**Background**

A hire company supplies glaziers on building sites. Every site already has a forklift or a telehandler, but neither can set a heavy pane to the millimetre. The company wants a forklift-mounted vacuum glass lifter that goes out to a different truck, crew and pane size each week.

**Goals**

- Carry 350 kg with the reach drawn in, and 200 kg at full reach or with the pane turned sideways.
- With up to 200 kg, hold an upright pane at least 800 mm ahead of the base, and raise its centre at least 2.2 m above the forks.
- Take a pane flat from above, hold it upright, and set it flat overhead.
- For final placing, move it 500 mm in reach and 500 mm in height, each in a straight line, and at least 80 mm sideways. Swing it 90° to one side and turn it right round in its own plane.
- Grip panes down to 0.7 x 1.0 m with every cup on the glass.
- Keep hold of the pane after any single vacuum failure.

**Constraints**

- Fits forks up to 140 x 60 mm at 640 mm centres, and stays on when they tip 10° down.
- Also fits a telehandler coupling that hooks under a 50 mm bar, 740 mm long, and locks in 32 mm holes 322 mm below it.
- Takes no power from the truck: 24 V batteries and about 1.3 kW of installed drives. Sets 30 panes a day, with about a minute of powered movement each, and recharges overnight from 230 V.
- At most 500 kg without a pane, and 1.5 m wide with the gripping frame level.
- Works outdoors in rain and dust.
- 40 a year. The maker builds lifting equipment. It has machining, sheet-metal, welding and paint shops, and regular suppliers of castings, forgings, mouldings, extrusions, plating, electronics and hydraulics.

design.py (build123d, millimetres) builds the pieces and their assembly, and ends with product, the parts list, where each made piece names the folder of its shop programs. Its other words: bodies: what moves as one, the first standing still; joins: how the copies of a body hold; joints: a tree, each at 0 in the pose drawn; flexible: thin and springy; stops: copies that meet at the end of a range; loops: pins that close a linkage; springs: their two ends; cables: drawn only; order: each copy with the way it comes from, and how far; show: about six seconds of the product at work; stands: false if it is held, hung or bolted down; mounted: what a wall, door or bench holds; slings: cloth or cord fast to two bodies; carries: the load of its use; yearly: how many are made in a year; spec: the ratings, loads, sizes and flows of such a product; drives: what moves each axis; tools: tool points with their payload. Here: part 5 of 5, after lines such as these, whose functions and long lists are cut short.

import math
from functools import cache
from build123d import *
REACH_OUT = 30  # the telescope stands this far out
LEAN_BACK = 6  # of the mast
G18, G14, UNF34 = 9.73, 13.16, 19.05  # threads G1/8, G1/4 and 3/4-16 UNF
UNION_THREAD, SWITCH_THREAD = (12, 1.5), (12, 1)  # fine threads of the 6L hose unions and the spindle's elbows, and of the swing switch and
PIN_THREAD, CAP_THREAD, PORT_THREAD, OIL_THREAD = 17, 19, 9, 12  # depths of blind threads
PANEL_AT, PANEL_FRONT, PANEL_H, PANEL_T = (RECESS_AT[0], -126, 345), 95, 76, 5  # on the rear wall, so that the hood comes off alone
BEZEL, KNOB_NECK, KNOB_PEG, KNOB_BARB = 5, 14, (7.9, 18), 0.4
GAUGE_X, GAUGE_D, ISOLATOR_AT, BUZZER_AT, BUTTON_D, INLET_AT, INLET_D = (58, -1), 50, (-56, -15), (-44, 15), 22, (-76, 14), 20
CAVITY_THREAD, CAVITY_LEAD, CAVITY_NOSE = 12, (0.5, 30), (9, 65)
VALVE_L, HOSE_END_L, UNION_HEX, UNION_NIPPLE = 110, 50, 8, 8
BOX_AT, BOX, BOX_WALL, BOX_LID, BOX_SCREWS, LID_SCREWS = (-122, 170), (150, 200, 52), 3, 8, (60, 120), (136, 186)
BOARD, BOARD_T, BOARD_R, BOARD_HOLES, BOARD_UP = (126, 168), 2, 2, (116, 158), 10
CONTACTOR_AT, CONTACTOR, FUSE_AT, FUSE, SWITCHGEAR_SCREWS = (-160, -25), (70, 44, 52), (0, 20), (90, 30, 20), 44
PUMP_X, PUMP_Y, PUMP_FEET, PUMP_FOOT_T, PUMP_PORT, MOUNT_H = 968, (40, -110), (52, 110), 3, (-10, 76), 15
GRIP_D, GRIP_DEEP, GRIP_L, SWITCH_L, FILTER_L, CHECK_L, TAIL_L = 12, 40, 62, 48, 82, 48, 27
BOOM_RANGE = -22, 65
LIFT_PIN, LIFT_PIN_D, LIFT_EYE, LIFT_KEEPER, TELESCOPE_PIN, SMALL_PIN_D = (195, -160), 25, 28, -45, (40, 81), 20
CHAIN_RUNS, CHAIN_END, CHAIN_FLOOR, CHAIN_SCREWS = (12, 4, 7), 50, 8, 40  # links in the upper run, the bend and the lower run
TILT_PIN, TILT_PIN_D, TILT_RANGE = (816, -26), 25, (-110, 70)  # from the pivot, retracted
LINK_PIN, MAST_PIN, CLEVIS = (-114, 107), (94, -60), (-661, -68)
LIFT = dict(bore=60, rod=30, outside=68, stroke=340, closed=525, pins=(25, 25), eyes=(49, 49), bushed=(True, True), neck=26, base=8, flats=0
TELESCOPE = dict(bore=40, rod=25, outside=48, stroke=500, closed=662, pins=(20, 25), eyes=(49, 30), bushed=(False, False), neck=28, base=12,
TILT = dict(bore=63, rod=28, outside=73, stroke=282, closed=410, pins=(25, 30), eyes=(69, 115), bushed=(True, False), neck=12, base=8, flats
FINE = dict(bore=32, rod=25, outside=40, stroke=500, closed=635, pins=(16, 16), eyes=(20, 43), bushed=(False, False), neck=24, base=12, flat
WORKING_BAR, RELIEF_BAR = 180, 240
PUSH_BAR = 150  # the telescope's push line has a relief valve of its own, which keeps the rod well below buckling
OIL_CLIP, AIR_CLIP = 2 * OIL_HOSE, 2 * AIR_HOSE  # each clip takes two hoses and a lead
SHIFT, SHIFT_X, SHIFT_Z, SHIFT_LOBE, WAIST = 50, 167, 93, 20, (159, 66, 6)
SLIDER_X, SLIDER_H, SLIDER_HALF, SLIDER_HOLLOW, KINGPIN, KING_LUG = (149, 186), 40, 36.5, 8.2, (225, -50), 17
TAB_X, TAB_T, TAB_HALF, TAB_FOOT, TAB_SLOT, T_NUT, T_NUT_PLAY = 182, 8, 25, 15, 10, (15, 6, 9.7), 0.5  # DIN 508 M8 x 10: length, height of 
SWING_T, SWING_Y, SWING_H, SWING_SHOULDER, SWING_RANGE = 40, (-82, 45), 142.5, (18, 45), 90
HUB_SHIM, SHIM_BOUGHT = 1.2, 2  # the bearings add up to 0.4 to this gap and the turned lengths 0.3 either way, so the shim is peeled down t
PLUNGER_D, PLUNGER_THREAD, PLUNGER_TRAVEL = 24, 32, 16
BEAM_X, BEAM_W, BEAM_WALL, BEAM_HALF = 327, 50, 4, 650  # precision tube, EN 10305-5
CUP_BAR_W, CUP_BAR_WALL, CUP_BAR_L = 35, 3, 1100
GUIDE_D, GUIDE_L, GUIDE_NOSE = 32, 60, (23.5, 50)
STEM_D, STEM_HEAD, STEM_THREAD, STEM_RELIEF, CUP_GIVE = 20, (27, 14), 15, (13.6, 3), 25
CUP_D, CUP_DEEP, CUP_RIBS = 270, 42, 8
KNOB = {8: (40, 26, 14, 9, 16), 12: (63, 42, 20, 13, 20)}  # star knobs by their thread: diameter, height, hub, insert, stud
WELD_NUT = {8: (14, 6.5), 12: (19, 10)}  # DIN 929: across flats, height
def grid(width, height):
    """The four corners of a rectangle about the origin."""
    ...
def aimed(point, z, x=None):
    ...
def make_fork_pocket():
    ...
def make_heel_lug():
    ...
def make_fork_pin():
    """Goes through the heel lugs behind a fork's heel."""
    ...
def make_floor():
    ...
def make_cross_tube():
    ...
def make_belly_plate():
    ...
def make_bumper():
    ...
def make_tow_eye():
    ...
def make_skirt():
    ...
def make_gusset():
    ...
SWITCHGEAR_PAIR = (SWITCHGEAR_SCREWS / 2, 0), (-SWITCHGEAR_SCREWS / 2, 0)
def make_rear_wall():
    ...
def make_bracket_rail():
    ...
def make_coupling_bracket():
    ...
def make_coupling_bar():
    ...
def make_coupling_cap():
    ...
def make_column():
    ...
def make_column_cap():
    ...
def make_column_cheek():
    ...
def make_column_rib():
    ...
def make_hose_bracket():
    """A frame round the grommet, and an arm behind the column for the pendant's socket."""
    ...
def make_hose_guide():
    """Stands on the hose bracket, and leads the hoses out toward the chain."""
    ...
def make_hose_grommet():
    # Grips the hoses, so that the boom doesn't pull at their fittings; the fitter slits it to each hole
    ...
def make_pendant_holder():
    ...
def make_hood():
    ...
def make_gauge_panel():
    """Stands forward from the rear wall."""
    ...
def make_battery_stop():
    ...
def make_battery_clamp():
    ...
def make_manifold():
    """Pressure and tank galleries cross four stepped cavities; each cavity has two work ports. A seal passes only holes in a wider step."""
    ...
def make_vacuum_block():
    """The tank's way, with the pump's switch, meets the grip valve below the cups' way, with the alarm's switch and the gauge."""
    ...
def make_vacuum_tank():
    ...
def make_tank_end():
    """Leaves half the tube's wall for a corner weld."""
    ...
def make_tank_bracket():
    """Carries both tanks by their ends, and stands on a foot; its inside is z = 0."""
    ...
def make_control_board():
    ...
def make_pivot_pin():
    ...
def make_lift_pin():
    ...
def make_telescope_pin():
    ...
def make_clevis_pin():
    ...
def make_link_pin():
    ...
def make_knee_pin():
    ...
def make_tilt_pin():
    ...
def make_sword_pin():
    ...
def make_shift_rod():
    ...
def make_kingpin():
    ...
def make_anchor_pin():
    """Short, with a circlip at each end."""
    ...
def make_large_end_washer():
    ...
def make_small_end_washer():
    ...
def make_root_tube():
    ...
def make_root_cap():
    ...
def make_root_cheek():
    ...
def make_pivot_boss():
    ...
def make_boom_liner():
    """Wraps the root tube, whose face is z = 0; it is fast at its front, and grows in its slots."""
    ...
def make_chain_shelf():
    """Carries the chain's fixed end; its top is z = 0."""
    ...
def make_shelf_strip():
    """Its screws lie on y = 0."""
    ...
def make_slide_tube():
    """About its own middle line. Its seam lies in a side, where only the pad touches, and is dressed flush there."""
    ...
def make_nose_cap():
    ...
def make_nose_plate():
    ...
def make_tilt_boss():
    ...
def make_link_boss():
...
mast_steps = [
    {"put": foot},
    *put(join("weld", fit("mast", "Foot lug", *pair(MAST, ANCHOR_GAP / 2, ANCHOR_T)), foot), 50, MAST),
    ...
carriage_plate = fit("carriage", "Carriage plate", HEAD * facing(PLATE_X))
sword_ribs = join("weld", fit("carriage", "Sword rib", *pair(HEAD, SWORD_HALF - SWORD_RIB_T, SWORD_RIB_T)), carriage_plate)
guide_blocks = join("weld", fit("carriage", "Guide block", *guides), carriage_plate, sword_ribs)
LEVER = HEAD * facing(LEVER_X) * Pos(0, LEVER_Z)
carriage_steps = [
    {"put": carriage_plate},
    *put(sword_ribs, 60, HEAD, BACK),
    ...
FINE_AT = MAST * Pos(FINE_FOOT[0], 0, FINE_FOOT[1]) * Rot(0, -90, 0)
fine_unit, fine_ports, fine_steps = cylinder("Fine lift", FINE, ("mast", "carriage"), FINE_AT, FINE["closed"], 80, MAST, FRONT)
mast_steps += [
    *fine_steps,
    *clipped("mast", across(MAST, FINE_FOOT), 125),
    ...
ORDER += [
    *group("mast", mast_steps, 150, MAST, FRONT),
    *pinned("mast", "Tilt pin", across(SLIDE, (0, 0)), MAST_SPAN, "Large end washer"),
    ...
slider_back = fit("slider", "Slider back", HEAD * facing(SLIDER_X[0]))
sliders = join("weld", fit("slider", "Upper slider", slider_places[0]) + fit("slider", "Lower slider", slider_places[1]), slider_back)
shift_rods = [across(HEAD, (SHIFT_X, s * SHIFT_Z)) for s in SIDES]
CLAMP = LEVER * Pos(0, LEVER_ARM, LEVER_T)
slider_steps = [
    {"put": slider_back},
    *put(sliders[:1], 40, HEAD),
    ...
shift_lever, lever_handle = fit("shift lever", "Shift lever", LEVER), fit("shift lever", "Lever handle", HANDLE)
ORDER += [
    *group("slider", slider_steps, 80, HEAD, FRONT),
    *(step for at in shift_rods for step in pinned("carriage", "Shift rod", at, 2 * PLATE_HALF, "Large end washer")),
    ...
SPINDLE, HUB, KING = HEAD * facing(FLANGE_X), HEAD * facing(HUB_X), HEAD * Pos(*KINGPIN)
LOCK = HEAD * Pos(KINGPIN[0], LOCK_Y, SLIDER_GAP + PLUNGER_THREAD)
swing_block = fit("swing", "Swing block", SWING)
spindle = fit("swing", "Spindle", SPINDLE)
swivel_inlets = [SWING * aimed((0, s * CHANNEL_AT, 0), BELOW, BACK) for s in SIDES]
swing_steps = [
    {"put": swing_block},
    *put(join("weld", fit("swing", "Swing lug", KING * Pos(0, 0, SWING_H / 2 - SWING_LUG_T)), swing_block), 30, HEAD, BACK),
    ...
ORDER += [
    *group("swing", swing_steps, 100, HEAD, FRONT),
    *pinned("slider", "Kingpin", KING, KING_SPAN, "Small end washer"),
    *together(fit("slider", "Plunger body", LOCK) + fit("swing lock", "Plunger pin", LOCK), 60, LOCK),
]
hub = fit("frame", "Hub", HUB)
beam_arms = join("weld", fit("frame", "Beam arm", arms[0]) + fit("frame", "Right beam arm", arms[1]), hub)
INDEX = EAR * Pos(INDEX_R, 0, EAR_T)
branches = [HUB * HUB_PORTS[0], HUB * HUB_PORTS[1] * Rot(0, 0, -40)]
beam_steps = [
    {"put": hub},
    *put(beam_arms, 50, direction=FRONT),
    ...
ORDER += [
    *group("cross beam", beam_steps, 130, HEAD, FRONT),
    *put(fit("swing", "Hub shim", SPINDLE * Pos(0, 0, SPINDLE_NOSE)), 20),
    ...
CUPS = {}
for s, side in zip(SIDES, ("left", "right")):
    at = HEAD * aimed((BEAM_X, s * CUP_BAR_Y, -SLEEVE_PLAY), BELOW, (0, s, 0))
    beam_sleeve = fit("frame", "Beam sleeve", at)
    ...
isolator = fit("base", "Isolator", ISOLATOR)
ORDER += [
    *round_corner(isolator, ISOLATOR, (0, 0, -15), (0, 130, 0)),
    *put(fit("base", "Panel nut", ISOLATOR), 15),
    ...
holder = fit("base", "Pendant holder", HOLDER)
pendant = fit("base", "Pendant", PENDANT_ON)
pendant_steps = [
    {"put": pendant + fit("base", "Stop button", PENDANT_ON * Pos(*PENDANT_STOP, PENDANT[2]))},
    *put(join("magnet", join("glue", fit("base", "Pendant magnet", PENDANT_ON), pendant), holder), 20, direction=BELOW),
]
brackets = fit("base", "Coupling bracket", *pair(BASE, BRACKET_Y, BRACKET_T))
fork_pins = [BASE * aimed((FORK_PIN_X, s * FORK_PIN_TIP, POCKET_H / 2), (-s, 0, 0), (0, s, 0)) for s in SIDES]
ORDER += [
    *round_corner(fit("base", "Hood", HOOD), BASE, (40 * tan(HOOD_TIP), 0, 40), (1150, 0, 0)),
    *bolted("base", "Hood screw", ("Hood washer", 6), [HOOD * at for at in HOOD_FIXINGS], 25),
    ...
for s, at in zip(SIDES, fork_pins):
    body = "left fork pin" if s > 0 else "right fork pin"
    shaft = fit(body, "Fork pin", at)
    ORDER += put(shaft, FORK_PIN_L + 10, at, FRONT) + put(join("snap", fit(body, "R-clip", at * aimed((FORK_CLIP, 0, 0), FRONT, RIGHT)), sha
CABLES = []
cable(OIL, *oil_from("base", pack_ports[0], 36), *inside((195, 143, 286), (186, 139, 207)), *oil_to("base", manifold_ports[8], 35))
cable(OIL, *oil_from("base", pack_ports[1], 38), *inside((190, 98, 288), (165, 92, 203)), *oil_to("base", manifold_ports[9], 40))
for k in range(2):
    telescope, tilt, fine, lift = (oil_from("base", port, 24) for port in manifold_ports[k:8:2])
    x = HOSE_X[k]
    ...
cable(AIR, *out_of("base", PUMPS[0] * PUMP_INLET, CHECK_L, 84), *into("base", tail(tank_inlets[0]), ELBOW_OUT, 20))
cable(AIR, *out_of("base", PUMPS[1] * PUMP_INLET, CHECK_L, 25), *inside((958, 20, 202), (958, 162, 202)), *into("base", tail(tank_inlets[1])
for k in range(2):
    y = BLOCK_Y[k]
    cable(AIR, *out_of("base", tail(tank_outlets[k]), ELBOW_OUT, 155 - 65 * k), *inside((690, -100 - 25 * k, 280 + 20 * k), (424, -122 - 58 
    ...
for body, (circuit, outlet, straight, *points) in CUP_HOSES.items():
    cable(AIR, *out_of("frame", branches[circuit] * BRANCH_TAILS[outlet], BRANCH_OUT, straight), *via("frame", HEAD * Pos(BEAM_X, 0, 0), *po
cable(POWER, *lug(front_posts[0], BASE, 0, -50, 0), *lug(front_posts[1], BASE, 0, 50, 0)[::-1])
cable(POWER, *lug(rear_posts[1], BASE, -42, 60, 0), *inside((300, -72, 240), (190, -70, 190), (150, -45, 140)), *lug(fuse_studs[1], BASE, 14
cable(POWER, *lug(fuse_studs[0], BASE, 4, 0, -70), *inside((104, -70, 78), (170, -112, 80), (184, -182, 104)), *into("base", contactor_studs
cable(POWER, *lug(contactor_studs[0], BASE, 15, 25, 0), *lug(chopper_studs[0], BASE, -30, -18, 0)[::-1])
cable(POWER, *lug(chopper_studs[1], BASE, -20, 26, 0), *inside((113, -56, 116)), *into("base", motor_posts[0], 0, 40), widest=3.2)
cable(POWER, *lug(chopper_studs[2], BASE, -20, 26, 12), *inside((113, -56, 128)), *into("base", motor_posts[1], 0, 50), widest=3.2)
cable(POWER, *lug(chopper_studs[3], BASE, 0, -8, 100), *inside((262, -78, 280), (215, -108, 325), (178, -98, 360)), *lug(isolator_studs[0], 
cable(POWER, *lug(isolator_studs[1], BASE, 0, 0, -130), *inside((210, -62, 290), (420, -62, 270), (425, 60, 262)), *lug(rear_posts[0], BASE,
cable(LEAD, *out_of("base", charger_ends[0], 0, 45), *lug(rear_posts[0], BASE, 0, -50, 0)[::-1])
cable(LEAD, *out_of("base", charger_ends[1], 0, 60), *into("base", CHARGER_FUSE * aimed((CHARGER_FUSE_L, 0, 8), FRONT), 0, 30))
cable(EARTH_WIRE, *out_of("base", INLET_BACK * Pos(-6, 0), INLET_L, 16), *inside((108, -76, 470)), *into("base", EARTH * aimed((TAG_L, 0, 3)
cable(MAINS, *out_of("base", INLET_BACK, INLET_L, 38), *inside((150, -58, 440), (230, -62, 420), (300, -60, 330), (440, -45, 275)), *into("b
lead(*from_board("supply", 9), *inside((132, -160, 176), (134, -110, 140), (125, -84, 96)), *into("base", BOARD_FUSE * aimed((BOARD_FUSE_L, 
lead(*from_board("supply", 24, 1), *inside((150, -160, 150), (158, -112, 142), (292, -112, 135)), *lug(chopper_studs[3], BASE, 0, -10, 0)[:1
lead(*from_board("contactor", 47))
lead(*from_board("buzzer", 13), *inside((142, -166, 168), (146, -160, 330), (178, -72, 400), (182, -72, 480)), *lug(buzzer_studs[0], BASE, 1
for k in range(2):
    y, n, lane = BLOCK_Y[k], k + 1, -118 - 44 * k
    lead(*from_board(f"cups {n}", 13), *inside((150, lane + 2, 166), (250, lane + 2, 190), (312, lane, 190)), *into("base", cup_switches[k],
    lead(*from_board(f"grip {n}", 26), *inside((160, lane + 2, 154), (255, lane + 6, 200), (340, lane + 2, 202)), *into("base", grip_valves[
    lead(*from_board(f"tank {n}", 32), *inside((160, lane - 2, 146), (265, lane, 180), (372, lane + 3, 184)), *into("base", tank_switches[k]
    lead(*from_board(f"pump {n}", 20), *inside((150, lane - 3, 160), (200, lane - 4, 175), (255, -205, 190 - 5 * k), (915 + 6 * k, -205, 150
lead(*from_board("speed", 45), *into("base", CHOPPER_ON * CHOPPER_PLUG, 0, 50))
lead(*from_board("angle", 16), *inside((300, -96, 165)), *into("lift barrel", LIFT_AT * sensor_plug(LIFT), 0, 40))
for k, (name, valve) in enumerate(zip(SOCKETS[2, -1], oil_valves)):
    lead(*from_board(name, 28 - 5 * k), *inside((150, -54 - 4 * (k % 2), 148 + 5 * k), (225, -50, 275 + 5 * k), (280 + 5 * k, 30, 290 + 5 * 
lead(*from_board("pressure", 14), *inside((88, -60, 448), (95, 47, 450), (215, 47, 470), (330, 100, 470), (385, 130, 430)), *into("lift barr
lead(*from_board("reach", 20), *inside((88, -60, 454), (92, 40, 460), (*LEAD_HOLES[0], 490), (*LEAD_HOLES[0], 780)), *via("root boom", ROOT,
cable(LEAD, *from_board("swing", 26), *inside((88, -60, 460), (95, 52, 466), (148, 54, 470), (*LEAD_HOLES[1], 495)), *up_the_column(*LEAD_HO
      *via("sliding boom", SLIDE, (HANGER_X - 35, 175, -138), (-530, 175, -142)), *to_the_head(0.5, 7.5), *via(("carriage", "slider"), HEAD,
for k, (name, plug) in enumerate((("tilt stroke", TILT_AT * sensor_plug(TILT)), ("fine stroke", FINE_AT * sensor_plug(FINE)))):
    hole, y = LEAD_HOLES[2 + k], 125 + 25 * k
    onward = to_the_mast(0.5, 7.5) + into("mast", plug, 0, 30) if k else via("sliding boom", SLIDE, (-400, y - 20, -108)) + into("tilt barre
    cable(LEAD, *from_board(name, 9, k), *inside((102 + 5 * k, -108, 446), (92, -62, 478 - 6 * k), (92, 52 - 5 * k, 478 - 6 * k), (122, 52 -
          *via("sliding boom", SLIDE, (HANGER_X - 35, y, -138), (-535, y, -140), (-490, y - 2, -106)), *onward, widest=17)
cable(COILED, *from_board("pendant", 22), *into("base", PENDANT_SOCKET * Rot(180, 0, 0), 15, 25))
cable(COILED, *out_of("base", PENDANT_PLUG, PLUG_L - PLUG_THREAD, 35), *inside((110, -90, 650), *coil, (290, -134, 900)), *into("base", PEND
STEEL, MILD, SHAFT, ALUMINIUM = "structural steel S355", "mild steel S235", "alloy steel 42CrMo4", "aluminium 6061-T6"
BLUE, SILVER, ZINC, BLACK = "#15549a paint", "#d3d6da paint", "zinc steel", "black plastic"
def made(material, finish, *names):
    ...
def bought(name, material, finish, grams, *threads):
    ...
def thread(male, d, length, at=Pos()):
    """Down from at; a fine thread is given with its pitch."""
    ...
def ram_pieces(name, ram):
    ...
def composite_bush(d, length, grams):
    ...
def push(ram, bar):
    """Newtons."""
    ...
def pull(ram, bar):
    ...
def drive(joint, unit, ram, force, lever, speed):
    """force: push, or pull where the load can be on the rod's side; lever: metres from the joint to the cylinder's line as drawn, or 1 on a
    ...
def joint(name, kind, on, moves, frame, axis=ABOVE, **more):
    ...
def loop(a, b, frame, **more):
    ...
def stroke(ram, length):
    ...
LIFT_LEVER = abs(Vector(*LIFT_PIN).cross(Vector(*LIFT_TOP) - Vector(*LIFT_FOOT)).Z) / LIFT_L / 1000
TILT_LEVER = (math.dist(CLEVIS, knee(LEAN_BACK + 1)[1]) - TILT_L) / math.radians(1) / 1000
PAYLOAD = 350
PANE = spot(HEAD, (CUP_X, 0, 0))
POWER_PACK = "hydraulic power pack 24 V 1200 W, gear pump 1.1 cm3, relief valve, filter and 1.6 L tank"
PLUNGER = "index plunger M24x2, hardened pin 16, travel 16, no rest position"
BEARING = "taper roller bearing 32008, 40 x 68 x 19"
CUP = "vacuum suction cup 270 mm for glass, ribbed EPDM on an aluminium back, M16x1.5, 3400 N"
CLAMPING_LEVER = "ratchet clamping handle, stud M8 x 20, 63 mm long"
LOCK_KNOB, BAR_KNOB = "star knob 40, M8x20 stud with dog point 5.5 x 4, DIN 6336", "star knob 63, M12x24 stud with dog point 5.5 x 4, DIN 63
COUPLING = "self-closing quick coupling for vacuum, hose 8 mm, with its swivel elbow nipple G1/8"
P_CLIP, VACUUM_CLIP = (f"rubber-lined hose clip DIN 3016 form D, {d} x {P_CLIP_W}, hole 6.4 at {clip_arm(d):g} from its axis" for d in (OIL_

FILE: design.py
GAUGE, BOX_UNIT = "panel vacuum gauge 50, -1 to 0 bar, G1/8 at the back", "enclosure 200 x 150 x 60, polycarbonate, IP66, with gasket and breather"
CHAIN_UNIT = "drag chain 36 x 76, pitch 39, bend radius 60, with its two anchors"
PENDANT_UNIT = "control pendant 24 V, IP65, RS-485, with emergency stop button and two hard-wired release keys"

if __name__ == "__main__":
    assembly = Compound(children=[
        *[at * make_floor() for at in places("Floor")],  # Floor
        *[at * make_fork_pocket() for at in places("Fork pocket")],  # Fork pocket
        *[at * make_cross_tube() for at in places("Cross tube")],  # Cross tube
        *[at * make_column() for at in places("Column")],  # Column
        *[at * make_column_rib() for at in places("Column rib")],  # Column rib
        *[at * make_column_cheek() for at in places("Column cheek")],  # Column cheek
        *[at * make_bumper() for at in places("Bumper")],  # Bumper
        *[at * make_heel_lug() for at in places("Heel lug")],  # Heel lug
        *[at * make_skirt() for at in places("Skirt")],  # Skirt
        *[at * make_bracket_rail() for at in places("Bracket rail")],  # Bracket rail
        *[at * make_rear_wall() for at in places("Rear wall")],  # Rear wall
        *[at * make_hose_bracket() for at in places("Hose bracket")],  # Hose bracket
        *[at * make_hose_guide() for at in places("Hose guide")],  # Hose guide
        *[at * make_belly_plate() for at in places("Belly plate")],  # Belly plate
        *[at * make_tow_eye() for at in places("Tow eye")],  # Tow eye
        *[at * make_column_cap() for at in places("Column cap")],  # Column cap
        *[at * make_battery_stop() for at in places("Battery stop")],  # Battery stop
        *[at * make_gauge_panel() for at in places("Gauge panel")],  # Gauge panel
        *[at * make_gusset() for at in places("Gusset")],  # Gusset
        *[at * make_hose_grommet() for at in places("Hose grommet")],  # Hose grommet
        *[at * make_earth_tag() for at in places("Earth tag")],  # Earth tag
        *[at * button_screw(6, 8) for at in places("Earth screw")],  # Earth screw
        *[at * barrel(LIFT) for at in places("Lift barrel")],  # Lift barrel
        *[at * piston_rod(LIFT) for at in places("Lift rod")],  # Lift rod
        *[at * make_eye_bush() for at in places("Eye bush")],  # Eye bush
        *[at * make_hose_union() for at in places("Hose union")],  # Hose union
        *[at * make_hose_end() for at in places("Hose end")],  # Hose end
        *[at * make_lift_pin() for at in places("Lift pin")],  # Lift pin
        *[at * make_keeper() for at in places("Keeper screw, thread lock")],  # Keeper screw, thread lock
        *[at * make_large_end_washer() for at in places("Large end washer")],  # Large end washer
        *[at * countersunk_screw(8, 20) for at in places("Pin screw, thread lock")],  # Pin screw, thread lock
        *[at * make_manifold() for at in places("Manifold")],  # Manifold
        *[at * make_screw_plug() for at in places("Screw plug")],  # Screw plug
        *[at * make_sealing_ring() for at in places("Sealing ring")],  # Sealing ring
        *[at * make_oil_valve() for at in places("Oil valve")],  # Oil valve
        *[at * make_pump_block() for at in places("Pump block")],  # Pump block
        *[at * make_pump_motor() for at in places("Pump motor")],  # Pump motor
        *[at * make_oil_tank() for at in places("Oil tank")],  # Oil tank
        *[at * flat_washer(10) for at in places("Washer M10")],  # Washer M10
        *[at * hex_bolt(10, 25) for at in places("Bolt M10, thread lock")],  # Bolt M10, thread lock
        *[at * pressure_switch(G14) for at in places("Pressure sensor")],  # Pressure sensor
        *[at * button_screw(8, 16) for at in places("Manifold screw, thread lock")],  # Manifold screw, thread lock
        *[at * make_control_box() for at in places("Control box")],  # Control box
        *[at * make_gland() for at in places("Cable gland")],  # Cable gland
        *[at * make_control_board() for at in places("Control board")],  # Control board
        *[at * button_screw(3, 8) for at in places("Board screw")],  # Board screw
        *[at * make_box_lid() for at in places("Box lid")],  # Box lid
        *[at * cap_screw(4, 16) for at in places("Lid screw")],  # Lid screw
        *[at * switchgear(FUSE) for at in places("Main fuse")],  # Main fuse
        *[at * switchgear(CONTACTOR) for at in places("Contactor")],  # Contactor
        *[at * make_board_fuse() for at in places("Board fuse")],  # Board fuse
        *[at * make_pump_controller() for at in places("Pump controller")],  # Pump controller
        *[at * button_screw(5, 10) for at in places("Wall screw, locking patch")],  # Wall screw, locking patch
        *[at * make_mains_inlet() for at in places("Mains inlet")],  # Mains inlet
        *[at * make_vacuum_tank() for at in places("Vacuum tank")],  # Vacuum tank
        *[at * make_tank_end() for at in places("Tank end")],  # Tank end
        *[at * make_tank_bracket() for at in places("Tank bracket")],  # Tank bracket
        *[at * make_vacuum_block() for at in places("Vacuum block")],  # Vacuum block
        *[at * cap_screw(6, 50) for at in places("Block screw")],  # Block screw
        *[at * make_grip_valve() for at in places("Grip valve")],  # Grip valve
        *[at * pressure_switch(G18) for at in places("Tank switch")],  # Tank switch
        *[at * pressure_switch(G18) for at in places("Cup switch")],  # Cup switch
        *[at * make_hose_tail() for at in places("Hose tail")],  # Hose tail
        *[at * inline(28, FILTER_L) for at in places("Vacuum filter")],  # Vacuum filter
        *[at * make_hose_elbow() for at in places("Hose elbow")],  # Hose elbow
        *[at * button_screw(6, 12) for at in places("Screw M6 x 12, thread lock")],  # Screw M6 x 12, thread lock
        *[at * make_pump_mount() for at in places("Pump mount")],  # Pump mount
        *[at * make_vacuum_pump() for at in places("Vacuum pump")],  # Vacuum pump
        *[at * button_screw(4, 8) for at in places("Pump screw, thread lock")],  # Pump screw, thread lock
        *[at * inline(15, CHECK_L) for at in places("Check valve")],  # Check valve
        *[at * make_battery() for at in places("Battery")],  # Battery
        *[at * make_charger_fuse() for at in places("Charger fuse")],  # Charger fuse
        *[at * make_battery_clamp() for at in places("Battery clamp")],  # Battery clamp
        *[at * hex_bolt(8, 200) for at in places("Battery bolt")],  # Battery bolt
        *[at * lock_nut(8) for at in places("Lock nut")],  # Lock nut
        *[at * make_charger() for at in places("Charger")],  # Charger
        *[at * countersunk_screw(5, 16) for at in places("Charger screw")],  # Charger screw
        *[at * lock_nut(5) for at in places("Lock nut M5")],  # Lock nut M5
        *[at * button_screw(5, 8) for at in places("Screw M5 x 8, thread lock")],  # Screw M5 x 8, thread lock
        *[at * make_root_tube() for at in places("Root tube")],  # Root tube
        *[at * make_root_cheek() for at in places("Root cheek")],  # Root cheek
        *[at * make_pivot_boss() for at in places("Pivot boss")],  # Pivot boss
        *[at * make_root_cap() for at in places("Root cap")],  # Root cap
        *[at * make_chain_shelf() for at in places("Chain shelf")],  # Chain shelf
        *[at * make_shelf_strip() for at in places("Shelf strip")],  # Shelf strip
        *[at * bush(30, 26) for at in places("Bush 30")],  # Bush 30
        *[at * make_boom_liner() for at in places("Boom liner")],  # Boom liner
        *[at * countersunk_screw(5, 12) for at in places("Liner screw, thread lock")],  # Liner screw, thread lock
        *[at * make_slide_tube() for at in places("Slide tube")],  # Slide tube
        *[at * make_nose_plate() for at in places("Nose plate")],  # Nose plate
        *[at * make_tilt_boss() for at in places("Tilt boss")],  # Tilt boss
        *[at * make_nose_cap() for at in places("Nose cap")],  # Nose cap
        *[at * make_link_boss() for at in places("Link boss")],  # Link boss
        *[at * make_clevis_lug() for at in places("Clevis lug")],  # Clevis lug
        *[at * make_chain_hanger() for at in places("Chain hanger")],  # Chain hanger
        *[at * make_hose_strap() for at in places("Hose strap")],  # Hose strap
        *[at * p_clip(AIR_CLIP) for at in places("Vacuum clip")],  # Vacuum clip
        *[at * p_clip_liner(AIR_CLIP) for at in places("Vacuum clip liner")],  # Vacuum clip liner
        *[at * bush(25, 21.5) for at in places("Bush 25")],  # Bush 25
        *[at * make_drag_chain() for at in places("Drag chain")],  # Drag chain
        *[at * barrel(TELESCOPE) for at in places("Telescope barrel")],  # Telescope barrel
        *[at * piston_rod(TELESCOPE) for at in places("Telescope rod")],  # Telescope rod
        *[at * make_tail_plate() for at in places("Tail plate")],  # Tail plate
        *[at * make_side_pad() for at in places("Side pad")],  # Side pad
        *[at * make_pad_shim() for at in places("Pad shim")],  # Pad shim
        *[at * cap_screw(5, 14) for at in places("Tail screw, thread lock")],  # Tail screw, thread lock
        *[at * make_pivot_pin() for at in places("Pivot pin")],  # Pivot pin
        *[at * make_chain_anchor() for at in places("Chain anchor")],  # Chain anchor
        *[at * flat_washer(6) for at in places("Washer M6")],  # Washer M6
        *[at * make_union_block() for at in places("Union block")],  # Union block
        *[at * button_screw(6, 16) for at in places("Union screw, thread lock")],  # Union screw, thread lock
        *[at * make_chain_tray() for at in places("Chain tray")],  # Chain tray
        *[at * make_telescope_pin() for at in places("Telescope pin")],  # Telescope pin
        *[at * make_small_end_washer() for at in places("Small end washer")],  # Small end washer
        *[at * barrel(TILT) for at in places("Tilt barrel")],  # Tilt barrel
        *[at * piston_rod(TILT) for at in places("Tilt rod")],  # Tilt rod
        *[at * make_clevis_pin() for at in places("Clevis pin")],  # Clevis pin
        *[at * make_link_pin() for at in places("Link pin")],  # Link pin
        *[at * make_knee_pin() for at in places("Knee pin")],  # Knee pin
        *[at * make_curved_link() for at in places("Curved link")],  # Curved link
        *[at * bush(25, 16.5) for at in places("Short bush 25")],  # Short bush 25
        *[at * bush(30, 16) for at in places("Short bush 30")],  # Short bush 30
        *[at * make_knee_spacer() for at in places("Knee spacer")],  # Knee spacer
        *[at * make_mast_foot() for at in places("Mast foot")],  # Mast foot
        *[at * make_mast_side() for at in places("Mast side")],  # Mast side
        *[at * make_foot_lug() for at in places("Foot lug")],  # Foot lug
        *[at * make_link_stub() for at in places("Link stub")],  # Link stub
        *[at * make_stub_sleeve() for at in places("Stub sleeve")],  # Stub sleeve
        *[at * make_clip_tab() for at in places("Clip tab")],  # Clip tab
        *[at * p_clip(OIL_CLIP) for at in places("P-clip")],  # P-clip
        *[at * p_clip_liner(OIL_CLIP) for at in places("P-clip liner")],  # P-clip liner
        *[at * make_mast_top() for at in places("Mast top")],  # Mast top
        *[at * make_carriage_plate() for at in places("Carriage plate")],  # Carriage plate
        *[at * make_sword_rib() for at in places("Sword rib")],  # Sword rib
        *[at * make_guide_block() for at in places("Guide block")],  # Guide block
        *[at * make_carriage_cheek() for at in places("Carriage cheek")],  # Carriage cheek

        *[at * make_lever_post() for at in places("Lever post")],  # Lever post
        *[at * barrel(FINE) for at in places("Fine lift barrel")],  # Fine lift barrel
        *[at * piston_rod(FINE) for at in places("Fine lift rod")],  # Fine lift rod
        *[at * make_anchor_pin() for at in places("Anchor pin")],  # Anchor pin
        *[at * make_circlip() for at in places("Circlip")],  # Circlip
        *[at * make_guide_rod() for at in places("Guide rod")],  # Guide rod
        *[at * make_sword_pin() for at in places("Sword pin")],  # Sword pin
        *[at * make_tilt_pin() for at in places("Tilt pin")],  # Tilt pin
        *[at * make_short_link() for at in places("Short link")],  # Short link
        *[at * make_slider_web() for at in places("Slider web")],  # Slider web
        *[at * make_slider_back() for at in places("Slider back")],  # Slider back
        *[at * make_upper_slider() for at in places("Upper slider")],  # Upper slider
        *[at * make_lower_slider() for at in places("Lower slider")],  # Lower slider
        *[at * make_slider_tab() for at in places("Slider tab")],  # Slider tab
        *[at * make_grease_nipple() for at in places("Grease nipple")],  # Grease nipple
        *[at * make_swing_switch() for at in places("Swing switch")],  # Swing switch
        *[at * make_t_nut() for at in places("T-nut")],  # T-nut
        *[at * bush(20, 21.5) for at in places("Bush 20")],  # Bush 20
        *[at * make_shift_lever() for at in places("Shift lever")],  # Shift lever
        *[at * make_lever_handle() for at in places("Lever handle")],  # Lever handle
        *[at * button_screw(8, 16) for at in places("Lever screw, thread lock")],  # Lever screw, thread lock
        *[at * make_shift_rod() for at in places("Shift rod")],  # Shift rod
        *[at * make_lever_grip() for at in places("Lever grip")],  # Lever grip
        *[at * flat_washer(8) for at in places("Washer M8")],  # Washer M8
        *[at * make_clamp_stud() for at in places("Clamp stud")],  # Clamp stud
        *[at * make_clamp_handle() for at in places("Clamp handle")],  # Clamp handle
        *[at * make_swing_block() for at in places("Swing block")],  # Swing block
        *[at * make_spindle() for at in places("Spindle")],  # Spindle
        *[at * make_spindle_elbow() for at in places("Spindle elbow")],  # Spindle elbow
        *[at * make_swing_lug() for at in places("Swing lug")],  # Swing lug
        *[at * make_index_disc() for at in places("Index disc")],  # Index disc
        *[at * cap_screw(10, 50) for at in places("Flange screw, thread lock")],  # Flange screw, thread lock
        *[at * make_bearing_cone() for at in places("Bearing cone")],  # Bearing cone
        *[at * make_o_ring() for at in places("O-ring")],  # O-ring
        *[at * make_kingpin() for at in places("Kingpin")],  # Kingpin
        *[at * make_plunger_body() for at in places("Plunger body")],  # Plunger body
        *[at * make_plunger_pin() for at in places("Plunger pin")],  # Plunger pin
        *[at * make_hub() for at in places("Hub")],  # Hub
        *[at * make_beam_arm() for at in places("Beam arm")],  # Beam arm
        *[at * make_right_beam_arm() for at in places("Right beam arm")],  # Right beam arm
        *[at * make_index_ear() for at in places("Index ear")],  # Index ear
        *[at * make_bearing_cup() for at in places("Bearing cup")],  # Bearing cup
        *[at * make_lip_seal() for at in places("Lip seal")],  # Lip seal
        *[at * make_hose_branch() for at in places("Hose branch")],  # Hose branch
        *[at * make_hub_shim() for at in places("Hub shim")],  # Hub shim
        *[at * make_hub_cap() for at in places("Hub cap")],  # Hub cap
        *[at * make_beam_sleeve() for at in places("Beam sleeve")],  # Beam sleeve
        *[at * make_cup_bar() for at in places("Cup bar")],  # Cup bar
        *[at * nut(8, *WELD_NUT[8]) for at in places("Weld nut")],  # Weld nut
        *[at * star_knob(8) for at in places("Lock knob")],  # Lock knob
        *[at * knob_stud(8) for at in places("Lock stud")],  # Lock stud
        *[at * nut(12, *WELD_NUT[12]) for at in places("Weld nut M12")],  # Weld nut M12
        *[at * star_knob(12) for at in places("Bar knob")],  # Bar knob
        *[at * knob_stud(12) for at in places("Bar stud")],  # Bar stud
        *[at * tube_plug(BEAM_W, BEAM_WALL) for at in places("Beam plug")],  # Beam plug
        *[at * make_cup_sleeve() for at in places("Cup sleeve")],  # Cup sleeve
        *[at * make_stem_guide() for at in places("Stem guide")],  # Stem guide
        *[at * make_cup_stem() for at in places("Cup stem")],  # Cup stem
        *[at * make_cup_spring() for at in places("Cup spring")],  # Cup spring
        *[at * make_cup_back() for at in places("Cup back")],  # Cup back
        *[at * make_cup_rubber() for at in places("Cup rubber")],  # Cup rubber
        *[at * make_cup_elbow() for at in places("Cup elbow")],  # Cup elbow
        *[at * make_cup_coupling() for at in places("Cup coupling")],  # Cup coupling
        *[at * tube_plug(CUP_BAR_W, CUP_BAR_WALL) for at in places("Bar plug")],  # Bar plug
        *[at * make_isolator() for at in places("Isolator")],  # Isolator
        *[at * make_gauge_case() for at in places("Gauge case")],  # Gauge case
        *[at * make_gauge_dial() for at in places("Gauge dial")],  # Gauge dial
        *[at * make_buzzer() for at in places("Buzzer")],  # Buzzer
        *[at * ring_nut(GAUGE_D, GAUGE_NUT) for at in places("Gauge nut")],  # Gauge nut
        *[at * ring_nut(BUTTON_D, PANEL_NUT) for at in places("Panel nut")],  # Panel nut
        *[at * make_pendant_holder() for at in places("Pendant holder")],  # Pendant holder
        *[at * make_pendant() for at in places("Pendant")],  # Pendant
        *[at * make_stop_button() for at in places("Stop button")],  # Stop button
        *[at * make_pendant_magnet() for at in places("Pendant magnet")],  # Pendant magnet
        *[at * make_pendant_socket() for at in places("Pendant socket")],  # Pendant socket
        *[at * make_pendant_plug() for at in places("Pendant plug")],  # Pendant plug
        *[at * make_coupling_bracket() for at in places("Coupling bracket")],  # Coupling bracket
        *[at * make_hood() for at in places("Hood")],  # Hood
        *[at * flat_washer(6) for at in places("Hood washer")],  # Hood washer
        *[at * button_screw(6, 12) for at in places("Hood screw")],  # Hood screw
        *[at * make_isolator_knob() for at in places("Isolator knob")],  # Isolator knob
        *[at * make_coupling_bar() for at in places("Coupling bar")],  # Coupling bar
        *[at * flat_washer(12) for at in places("Washer M12")],  # Washer M12
        *[at * hex_bolt(12, 40) for at in places("Bracket bolt, thread lock")],  # Bracket bolt, thread lock
        *[at * make_coupling_cap() for at in places("Coupling cap")],  # Coupling cap
        *[at * countersunk_screw(10, 25) for at in places("Cap screw, thread lock")],  # Cap screw, thread lock
        *[at * make_fork_pin() for at in places("Fork pin")],  # Fork pin
        *[at * make_r_clip() for at in places("R-clip")],  # R-clip
    ])

product = {
    "name": "350 TH fork-mounted vacuum glazing robot",
    "yearly": 40,
    "pieces": {
        **made(STEEL, BLUE, "Floor", "Fork pocket", "Cross tube", "Belly plate", "Tow eye", "Heel lug", "Column", "Column cap", "Column rib", "Column cheek", "Skirt", "Rear wall", "Hose bracket", "Gusset", "Bracket rail",
               "Root tube", "Root cap", "Root cheek", "Pivot boss", "Slide tube", "Nose cap", "Nose plate", "Tilt boss", "Link boss", "Clevis lug", "Tail plate", "Curved link", "Short link", "Knee spacer",
               "Mast foot", "Mast side", "Mast top", "Foot lug", "Link stub", "Carriage plate", "Sword rib", "Guide block", "Carriage cheek", "Lever post", "Shift lever", "Lever handle",
               "Slider back", "Slider web", "Upper slider", "Lower slider", "Slider tab", "Swing block", "Swing lug", "Battery clamp"),
        **made(MILD, BLUE, "Bumper", "Battery stop", "Hose guide", "Chain shelf", "Shelf strip", "Chain hanger", "Chain tray", "Gauge panel", "Vacuum tank", "Tank end", "Tank bracket"),
        **made(STEEL, SILVER, "Coupling bracket"),
        **made(STEEL, ZINC, "Coupling bar", "Coupling cap", "Large end washer", "Small end washer", "Index disc", "Hub cap", "Index ear", "Beam arm", "Right beam arm", "Beam sleeve", "Cup bar", "Cup sleeve", "Stem guide", "Fork pin"),
        **made(MILD, ZINC, "Pendant holder"),
        **made(SHAFT, "chrome", "Pivot pin", "Lift pin", "Telescope pin", "Clevis pin", "Link pin", "Knee pin", "Tilt pin", "Anchor pin", "Sword pin", "Kingpin", "Shift rod", "Guide rod", "Stub sleeve"),
        **made(SHAFT, "nickel", "Spindle"),
        **made("stainless steel 303", "stainless steel", "Cup stem"),
        **made("stainless steel 304", "stainless steel", "Cup spring", "Pad shim"),
        **made("stainless steel 304", "stainless steel", "Hub"),
        **made(ALUMINIUM, "aluminium", "Manifold", "Vacuum block", "Union block"),
        **made("acetal (POM)", "white plastic", "Boom liner", "Side pad"),
        **made("rubber EPDM", "black rubber", "Hose grommet"),
        **made("ASA", "#8cd21e plastic", "Hood"),
        **made("FR4", "green", "Control board"),
        **made(MILD, BLUE, "Hose strap", "Clip tab"),
        **{name: {"bought": size, "finish": ZINC} for name, size in {
            "Pin screw, thread lock": "ISO10642 M8x20", "Cap screw, thread lock": "ISO10642 M10x25", "Liner screw, thread lock": "ISO10642 M5x12", "Bolt M10, thread lock": "ISO4017 M10x25",
            "Bracket bolt, thread lock": "ISO4017 M12x40", "Battery bolt": "ISO4017 M8x200", "Flange screw, thread lock": "ISO4762 M10x50", "Block screw": "ISO4762 M6x50", "Tail screw, thread lock": "ISO4762 M5x14", "Lid screw": "ISO4762 M4x16",
            "Keeper screw, thread lock": "ISO4026 M6x12", "Lever screw, thread lock": "ISO7380 M8x16", "Union screw, thread lock": "ISO7380 M6x16",
            "Manifold screw, thread lock": "ISO7380 M8x16", "Hood screw": "ISO7380 M6x12", "Screw M6 x 12, thread lock": "ISO7380 M6x12", "Earth screw": "ISO7380 M6x8", "Wall screw, locking patch": "ISO7380 M5x10", "Screw M5 x 8, thread lock": "ISO7380 M5x8",
            "Pump screw, thread lock": "ISO7380 M4x8", "Board screw": "ISO7380 M3x8", "Charger screw": "ISO10642 M5x16", "Lock nut": "ISO7040 M8", "Lock nut M5": "ISO7040 M5",
            "Hood washer": "ISO7089 M6", "Washer M6": "ISO7089 M6", "Washer M8": "ISO7089 M8", "Washer M10": "ISO7089 M10", "Washer M12": "ISO7089 M12"}.items()},
        "Cable gland": {"bought": "GLAND M16"},
        "O-ring": {"bought": "ORING 35x3", "material": "rubber NBR"},
        "Bush 30": composite_bush(30, 26, 46),
        "Bush 25": composite_bush(25, 21.5, 24),
        "Bush 20": composite_bush(20, 21.5, 20),
        "Short bush 30": composite_bush(30, 16, 31),
        "Short bush 25": composite_bush(25, 16.5, 20),
        "Eye bush": bought("wrapped composite bush 25 x 28 x 20", "mild steel strip with sintered bronze and PTFE lining", "tin-plated steel", 19),
        "Grease nipple": bought("grease nipple M6, DIN 71412 A, straight", ZINC, ZINC, 3.1, thread(True, 6, 5.5)),
        "T-nut": bought("T-slot nut DIN 508 M8 x 10", "steel C45", "blackened steel", 13, thread(False, 8, 2 * T_NUT[1], Pos(0, 0, T_NUT[1]))),
        "Lip seal": bought("rotary shaft seal 55 x 68 x 8, type AS, nbr", "rubber NBR", "black rubber", 18),
        "Circlip": {**bought("shaft circlip DIN 471 16 x 1, groove 15.2 x 1.1", "spring steel", "blackened spring steel", 0.8), "flexible": True},
        "R-clip": {**bought("R-clip 2.5 mm, for 9 to 13 mm pin, DIN11024, zinc-plated", "spring steel", ZINC, 4), "flexible": True},
        "Bearing cup": bought(BEARING, "bearing steel 100Cr6", "ground steel", 89),
        "Bearing cone": bought(BEARING, "bearing steel 100Cr6 ring and rollers, pressed steel cage", "ground steel", 181),
        "Hub shim": bought(f"laminated peel shim ring 11 x 36 x {SHIM_BOUGHT}, layers of 0.05, peeled to suit", "stainless steel", "stainless steel", 9),
        **ram_pieces("Lift", LIFT),
        **ram_pieces("Telescope", TELESCOPE),
        **ram_pieces("Tilt", TILT),
        **ram_pieces("Fine lift", FINE),
        "Pump block": bought(POWER_PACK, "aluminium", "aluminium", 3200, *(thread(False, G14, 12, at) for at in PACK_PORTS), *(thread(False, 10, 20, at) for at in PACK_FEET)),
        "Pump motor": bought(POWER_PACK, "steel", "black paint", 7000),
        "Oil tank": bought(POWER_PACK, "HDPE", "white plastic", 1800),
        "Pump controller": bought("pump motor speed controller 24 V 100 A, with current limit and thermal cut-back", "aluminium", "aluminium", 480),
        "Oil valve": bought("proportional cartridge solenoid valve 4/3, size 08, 3/4-16 UNF, with its seals, A and B to tank in centre, 24 V 18 W, 250 bar", "steel", "black paint", 480, thread(True, UNF34, CAVITY_THREAD - 2.5)),
        "Pressure sensor": bought("oil pressure transmitter 0 to 250 bar, 24 V, 4-20 mA, G1/4 with seal", "stainless steel", "stainless steel", 90, thread(True, G14, 8)),
        "Swing switch": bought("inductive proximity switch M12x1, 24 V, range 4 mm, IP67, with lock nut", "brass", "nickel", 30, thread(True, SWITCH_THREAD, SLIDER_H)),
        "Hose union": bought("straight stud union 6L, G1/4 with elastomer seal, 315 bar", "steel", ZINC, 28, thread(True, G14, OIL_THREAD - 2), thread(True, UNION_THREAD, UNION_NIPPLE, Pos(0, 0, UNION_HEX + UNION_NIPPLE))),
        "Hose end": bought("crimped hose end DN5 with swivel nut 6L, M12x1.5, 315 bar", "steel", ZINC, 38, thread(False, UNION_THREAD, UNION_NIPPLE - 2, Pos(0, 0, UNION_HEX + UNION_NIPPLE))),
        "Screw plug": bought("screw plug DIN908 G1/8, steel, hexagon socket 5", MILD, ZINC, 7, thread(True, G18, 8)),
        "Sealing ring": bought("flat sealing ring DIN 7603 10 x 14 x 1", "aluminium", "aluminium", 0.2),
        "Vacuum pump": bought("diaphragm vacuum pump 24 V 36 W, 28 L/min, -0.85 bar", "aluminium", "grey paint", 1100, thread(False, G18, 10, PUMP_INLET)),
        "Pump mount": bought("rubber buffer mount 15 x 15 M4, stud 10 mm and tapped hole", "zinc steel and rubber", "black", 8, thread(True, 4, 10), thread(False, 4, 6, Pos(0, 0, MOUNT_H))),
        "Check valve": bought("vacuum check valve G1/8, hose 8 mm", "brass", "nickel", 35, thread(True, G18, 7)),
        "Vacuum filter": bought("vacuum line filter with water trap, G1/8, 40 micron, hose 8 mm", "PA6", "white plastic", 45, thread(True, G18, 7)),
        "Grip valve": bought("cartridge solenoid valve 3/2 for vacuum, open when dead, 24 V 8 W, M16x1.5", "brass", "black paint", 190, thread(True, 16, 9)),
        "Tank switch": bought("vacuum switch set to -0.75 bar, 24 V, G1/8", "brass", BLACK, 70, thread(True, G18, 8)),
        "Cup switch": bought("two-stage vacuum switch set to -0.65 and -0.15 bar, 24 V, G1/8", "brass", BLACK, 70, thread(True, G18, 8)),
        "Hose tail": bought("straight hose fitting G1/8 with union nut, hose 8 mm", "brass", "nickel", 13, thread(True, G18, 7)),
        "Hose elbow": bought("swivel hose elbow G1/8 with union nut, hose 8 mm", "brass", "nickel", 22, thread(True, G18, 7)),
        "Spindle elbow": bought("swivel hose elbow M12x1.5 with O-ring and union nut, hose 8 mm", "brass", "nickel", 26, thread(True, UNION_THREAD, 7)),
        "Cup elbow": bought(COUPLING, "brass", "nickel", 20, thread(True, G18, 7)),
        "Cup coupling": bought(COUPLING, "brass", "nickel", 42),
        "P-clip": bought(P_CLIP, ZINC, ZINC, 13),
        "P-clip liner": bought(P_CLIP, "rubber EPDM", "black rubber", 3),
        "Vacuum clip": bought(VACUUM_CLIP, ZINC, ZINC, 14),
        "Vacuum clip liner": bought(VACUUM_CLIP, "rubber EPDM", "black rubber", 3),
        "Hose branch": bought("three-way hose branch R1/8 with union nuts, hose 8 mm", "brass", "nickel", 40, thread(True, G18, 8)),
        "Gauge case": bought(GAUGE, "PA6", BLACK, 80, thread(True, GAUGE_D, GAUGE_DEEP), thread(False, G18, PORT_THREAD, GAUGE_PORT)),
        "Gauge dial": bought(GAUGE, "aluminium", "white paint", 2),
        "Gauge nut": bought("ring nut M50x1.5", "PA6", BLACK, 4, thread(False, GAUGE_D, GAUGE_NUT, Pos(0, 0, GAUGE_NUT))),
        "Panel nut": bought("ring nut M22x1.5", "PA6", BLACK, 2, thread(False, BUTTON_D, PANEL_NUT, Pos(0, 0, PANEL_NUT))),
        "Isolator": bought("battery isolator switch 24 V 100 A, M22", "PA6", BLACK, 85, thread(True, BUTTON_D, PANEL_T + BEZEL, Pos(0, 0, BEZEL))),
        "Isolator knob": bought("snap-on knob with square peg 8", "PA6", "#c0281e plastic", 9),
        "Buzzer": bought("panel buzzer with lamp 24 V 1 W, M22, sounds from 6 V", "PC", "#e8a317 plastic", 25, thread(True, BUTTON_D, 20)),
        "Battery": bought("sealed lead-acid battery 12 V 95 Ah", "PP", BLACK, 27000),
        "Charger": bought("battery charger 230 V to 24 V 10 A, IP65, double insulated, with mains fuse", "aluminium", "aluminium", 1400),
        "Charger fuse": bought("blade fuse 15 A in a holder with a battery post clamp", "PA6", BLACK, 30),
        "Board fuse": bought("mini blade fuse 15 A in a sealed holder with a ring lug M8", "PA6", BLACK, 14),
        "Earth tag": bought("toothed ring terminal M6, 2.5 mm2", "copper", "tin", 2),
        "Contactor": bought("contactor 24 V 100 A, coil 12 W", "PA6", BLACK, 430, *(thread(False, 5, 10, aimed((*p, 0), BELOW)) for p in SWITCHGEAR_PAIR)),
        "Main fuse": bought("bolt-down fuse 100 A in its holder", "PA6", BLACK, 110, *(thread(False, 5, 10, aimed((*p, 0), BELOW)) for p in SWITCHGEAR_PAIR), thread(True, 8, POST_H, Pos(*SWITCHGEAR_PAIR[1], FUSE[2] + POST_H))),
        "Mains inlet": bought("flush charging inlet 230 V 16 A with flap, IP67, M20", "PA6", BLACK, 25, thread(True, INLET_D, 10)),
        "Control box": bought(BOX_UNIT, "PC", "light grey plastic", 290, *(thread(False, 3, 7, Pos(*p, BOARD_UP)) for p in grid(*BOARD_HOLES)), *(thread(False, 4, 12, Pos(*p, BOX[2])) for p in grid(*LID_SCREWS)),
                              *(thread(False, 5, 6, aimed((*p, 0), BELOW)) for p in grid(*BOX_SCREWS)), *(thread(False, 16, 2 * BOX_WALL, at) for at in BOX_GLANDS)),
        "Box lid": bought("lid for the " + BOX_UNIT, "PC", "light grey plastic", 150),
        "Pendant": bought(PENDANT_UNIT, "ASA", "dark grey plastic", 700),
        "Pendant socket": bought("panel socket M12, A-coded, 8 poles, IP67, with moulded lead, screws into M16x1.5, 30 V 2 A", "brass", "nickel", 21, thread(True, 16, 15), thread(False, SWITCH_THREAD, PLUG_THREAD + 1, Pos(0, 0, SOCKET_FLANGE))),
        "Pendant plug": bought("moulded plug M12, A-coded, 8 poles, IP67, on a coiled PUR lead, 30 V 2 A", "PA6", BLACK, 23, thread(True, SWITCH_THREAD, PLUG_THREAD)),
        "Pendant magnet": bought("disc magnet 63 x 8, ferrite", "ferrite magnet", "black", 120),
        "Stop button": bought(PENDANT_UNIT, "PA6", "#c0281e plastic", 40),
        "Drag chain": {**bought(CHAIN_UNIT, "PA6", BLACK, 400), "flexible": True},
        "Chain anchor": bought(CHAIN_UNIT, ZINC, ZINC, 80, *(thread(False, 6, CHAIN_FLOOR, at) for at in CHAIN_THREADS)),
        "Plunger body": bought(PLUNGER, ZINC, ZINC, 110, thread(True, PLUNGER_D, PLUNGER_THREAD)),
        "Plunger pin": bought(PLUNGER, "steel pin, blackened, with a pa6 knob", "black", 120),
        "Clamp stud": bought(CLAMPING_LEVER, "mild steel", ZINC, 21, thread(True, 8, 20)),
        "Clamp handle": bought(CLAMPING_LEVER, "zinc die casting", "chrome", 60),
        "Lever grip": bought("push-on grip for flat bar 25 x 8, 250 long", "rubber EPDM", "black rubber", 68),
        "Lock knob": bought(LOCK_KNOB, "pa6, glass-filled", BLACK, 16),
        "Lock stud": bought(LOCK_KNOB, ZINC, ZINC, 13, thread(True, 8, KNOB[8][-1])),
        "Bar knob": bought(BAR_KNOB, "pa6, glass-filled", BLACK, 64),
        "Bar stud": bought(BAR_KNOB, ZINC, ZINC, 40, thread(True, 12, KNOB[12][-1])),
        **{name: bought(f"weld nut DIN 929 M{d}, unplated", MILD, "steel", grams, thread(False, d, WELD_NUT[d][1], Pos(0, 0, WELD_NUT[d][1]))) for name, d, grams in (("Weld nut", 8, 6), ("Weld nut M12", 12, 14))},
        "Beam plug": bought("ribbed plug for tube 50 x 50 x 4", "polyethylene", BLACK, 12),
        "Bar plug": bought("ribbed plug for tube 35 x 35 x 3", "polyethylene", BLACK, 6),
        "Cup back": bought(CUP, "aluminium", "aluminium", 1050, thread(False, 16, 18, aimed((0, 0, -CUP_DEEP), BELOW))),
        "Cup rubber": bought(CUP, "rubber EPDM", "black rubber", 470),
    },

    "bodies": BODIES,  # a pin without keepers floats between its end washers, and is counted with one of the links that it joins
    "joins": JOINS,
    "joints": [
        joint("boom", "hinge", "base", "root boom", ROOT, RIGHT, range=list(BOOM_RANGE)),
        joint("telescope", "slide", "root boom", "sliding boom", ROOT, FRONT, range=[-REACH_OUT, TELESCOPE["stroke"] - REACH_OUT]),
        joint("tilt", "hinge", "sliding boom", "mast", MAST, RIGHT, range=[a - LEAN_BACK for a in TILT_RANGE]),
        joint("fine lift", "slide", "mast", "carriage", FINE_AT, FRONT, range=[0, FINE["stroke"]]),
        joint("side shift", "slide", "carriage", "slider", shift_rods[0], range=[-SHIFT, SHIFT], holds_by=["Shift lever-1", "Slider tab-1"]),
        joint("swing lock", "slide", "slider", "swing lock", LOCK, range=[0, PLUNGER_TRAVEL]),
        # To swing, the side shift must also stand in its middle or to the right
        joint("swing", "hinge", "slider", "swing", KING, BELOW, range=[0, SWING_RANGE], after={"swing lock": PLUNGER_TRAVEL, "fine lift": 150}, holds_by=["Plunger pin-1", "Swing block-1"]),
        joint("rotation", "hinge", "swing", "frame", HUB, after={"index pin": PLUNGER_TRAVEL}, holds_by=["Plunger pin-2", "Index disc-1"]),
        joint("index pin", "slide", "frame", "index pin", INDEX, range=[0, PLUNGER_TRAVEL]),
        joint("shift lever", "hinge", "carriage", "shift lever", LEVER),
        joint("shift clamp", "slide", "slider", "shift clamp", CLAMP, LEFT, range=[round(-LEVER_FALL - T_NUT_PLAY, 2), T_NUT_PLAY]),
        joint("lift barrel", "hinge", "base", "lift barrel", LIFT_AT, RIGHT),
        joint("lift rod", "slide", "lift barrel", "lift rod", LIFT_AT, FRONT, range=stroke(LIFT, LIFT_L)),
        joint("telescope barrel", "hinge", "root boom", "telescope barrel", TELESCOPE_AT, RIGHT),
        joint("telescope rod", "slide", "telescope barrel", "telescope rod", TELESCOPE_AT, FRONT, range=stroke(TELESCOPE, TELESCOPE["closed"] + REACH_OUT)),
        joint("tilt barrel", "hinge", "sliding boom", "tilt barrel", TILT_AT, RIGHT),
        joint("tilt rod", "slide", "tilt barrel", "tilt rod", TILT_AT, FRONT, range=stroke(TILT, TILT_L)),
        *(joint(body, "hinge", "sliding boom", body, across(SLIDE, LINK_PIN)) for body in LINKS[:2]),
        *(joint(body, "hinge", "mast", body, across(MAST, MAST_PIN)) for body in LINKS[2:]),
        # The round stems can also turn in their guides, as far as their hoses let them
        *(joint(body, "slide", "frame", body, cup["at"], BELOW, range=[0, CUP_GIVE]) for body, cup in CUPS.items()),
        *(joint(f"{side} fork pin", "hinge", "base", f"{side} fork pin", at, FRONT, slack=True) for side, at in zip(("left", "right"), fork_pins)),
    ],
    "stops": [
        {"joint": "swing", "at": 0, "between": ["Swing block-1", "Slider web-1"]},
        {"joint": "swing", "at": SWING_RANGE, "between": ["Swing block-1", "Slider web-1"]},
    ],
    "loops": [
        loop("lift rod", "root boom", across(ROOT, LIFT_PIN)),
        loop("telescope rod", "sliding boom", across(SLIDE, LINK_PIN)),
        *(loop(body, "tilt rod", across(SLIDE, KNEE)) for body in LINKS),
        loop("shift lever", "shift clamp", CLAMP),
    ],
    "springs": [{"copy": cup["spring"][0], "from": ["frame", spot(cup["at"], (0, 0, GUIDE_L))], "to": [body, spot(cup["at"], (0, 0, STEM_L))]} for body, cup in CUPS.items()],
    "slings": [["Drag chain-1", "root boom", "sliding boom"]],
    "drives": [  # as drawn; the boom's lever runs from 121 to 252 mm, and the tilt's from 54 to 116
        drive("boom", lift_unit, LIFT, push, LIFT_LEVER, 4),
        drive("telescope", telescope_unit, TELESCOPE, pull, 1, 40),
        drive("tilt", tilt_unit, TILT, pull, TILT_LEVER, 7),
        drive("fine lift", fine_unit, FINE, push, 1, 30),
    ],
    # The load chart is 350 kg retracted, and 200 kg extended or sideways. The strokes of all four cylinders give the board the pane's radius, and the lift cylinder's pressure its moment, so its mass;
    # it takes the lower figure when the swing switch opens, and at 110 % sounds the buzzer and allows only the moves that shorten the radius or lower the pane.
    # The cups are piped crosswise, so that either circuit alone surrounds the pane's centre: its worst cup then bears 1720 N. For a small pane they are pegged further in, or uncoupled.
    "tools": [{"on": "Hub-1", "at": PANE, "payload_kg": PAYLOAD}],
    "carries": [{"on": [cup["cup"][1] for cup in CUPS.values()], "newtons": round(9.81 * PAYLOAD)}],
    # Rails: two 12 V 95 Ah batteries in series give 24 V, with the isolator in their minus lead; the charger (230 V in, earthed to the floor) feeds them with 10 A through a 15 A fuse.
    # Pump motor, 24 V 60 A: 16 mm2 leads through the 100 A fuse, the contactor and the speed controller, which the board sets to the flow that the open valves ask, so that no oil is spilt at the relief valve;
    # its current limit holds the pump to 180 bar, to 210 for 15 seconds and to 240 for three.
    # Board, 24 V 8 A: its own 15 A fuse on the battery's side of the 100 A fuse, and a fuse each for the controller, the two vacuum pumps and the coils; it makes 5 V 0.5 A.
    # Alarm, 42 mA: from the controller's fuse, or else from a 9 V lithium cell on the board. A watchdog relay drops within half a second when the controller or its supply fails: it cuts the drives
    # by opening the coil circuit of the stop's relay, runs both vacuum pumps, and sounds the buzzer through the cup switches' first stage for as long as a pane is held.
    # Each of these has a MOSFET or an input on the board, a keyed plug and a 4 mm lead: four oil valves (two pulsed coils, 0.75 A), contactor coil (0.5 A), speed controller, two vacuum pumps (1.5 A),
    # two grip valves (0.33 A), buzzer, two tank switches (start the pumps), two cup switches (sound the buzzer and bar lifting), pressure sensor, four stroke sensors, swing switch.
    # The pendant's 8-core cable carries 24 V, RS-485, the stop button's loop and the release keys' loop, with grounded cores between them. The stop's relay cuts the contactor, the oil valves and the grip valves,
    # which then grip; the vacuum pumps run on. The grip valves get their supply through a second relay, which only the two release keys pull in, through a diode, so that it can't hold the stop's relay.
    # The operator places the pane by eye. Each cylinder's brake is its load-holding valve
    "cables": CABLES,
    "order": ORDER,
    "show": [
        {"move": {"boom": 30, "tilt": -36}, "seconds": 1.5},
        {"move": {"telescope": 400, "fine lift": 400}, "seconds": 1.5},
        {"move": {"index pin": PLUNGER_TRAVEL, "side shift": 40}, "seconds": 0.5},
        {"move": {"rotation": 90}, "seconds": 1},
        {"move": {"index pin": 0, "swing lock": PLUNGER_TRAVEL, "side shift": 0}, "seconds": 0.5},
        {"move": {"swing": SWING_RANGE}, "seconds": 1},
    ],
    "stands": False,
    "mounted": pockets,
    "spec": {
        "grams": 400000, "volts": 24, "watts": 1300,
        # The telescope's 14 kN is the load and the liners' friction together
        "work": [{"drive": name, "by": "fluid", "out": name, "travel": ram["stroke"], "newtons": newtons, "rated": round(push(ram, bar))}
                 for name, ram, bar, newtons in (("telescope", TELESCOPE, PUSH_BAR, 14000), ("fine lift", FINE, WORKING_BAR, 4000))],
        "loads": [{"in": "Manifold-1", "bar": RELIEF_BAR}, *({"in": tank, "bar": 1} for tank in tanks)],
        "flows": [
            *({"of": "air", "bar": 1, "in": spot(a, (0, 0, -PORT_THREAD - 1)), "out": spot(b, (0, 0, -PORT_THREAD - 1)), "bore": 5} for a, b in zip(branches, swivel_inlets)),
            *({"of": "air", "bar": 1, "in": spot(a, (0, 0, 3)), "out": spot(b, (0, 0, 3)), "bore": 5} for a, b in zip(tank_outlets, tank_inlets)),
            {"of": "air", "bar": 1, "in": spot(CUPS["left top cup"]["at"], (0, 0, STEM_L)), "out": spot(CUPS["left top cup"]["elbow"], (0, 0, -PORT_THREAD - 1)), "bore": 5},
        ],
    },
}
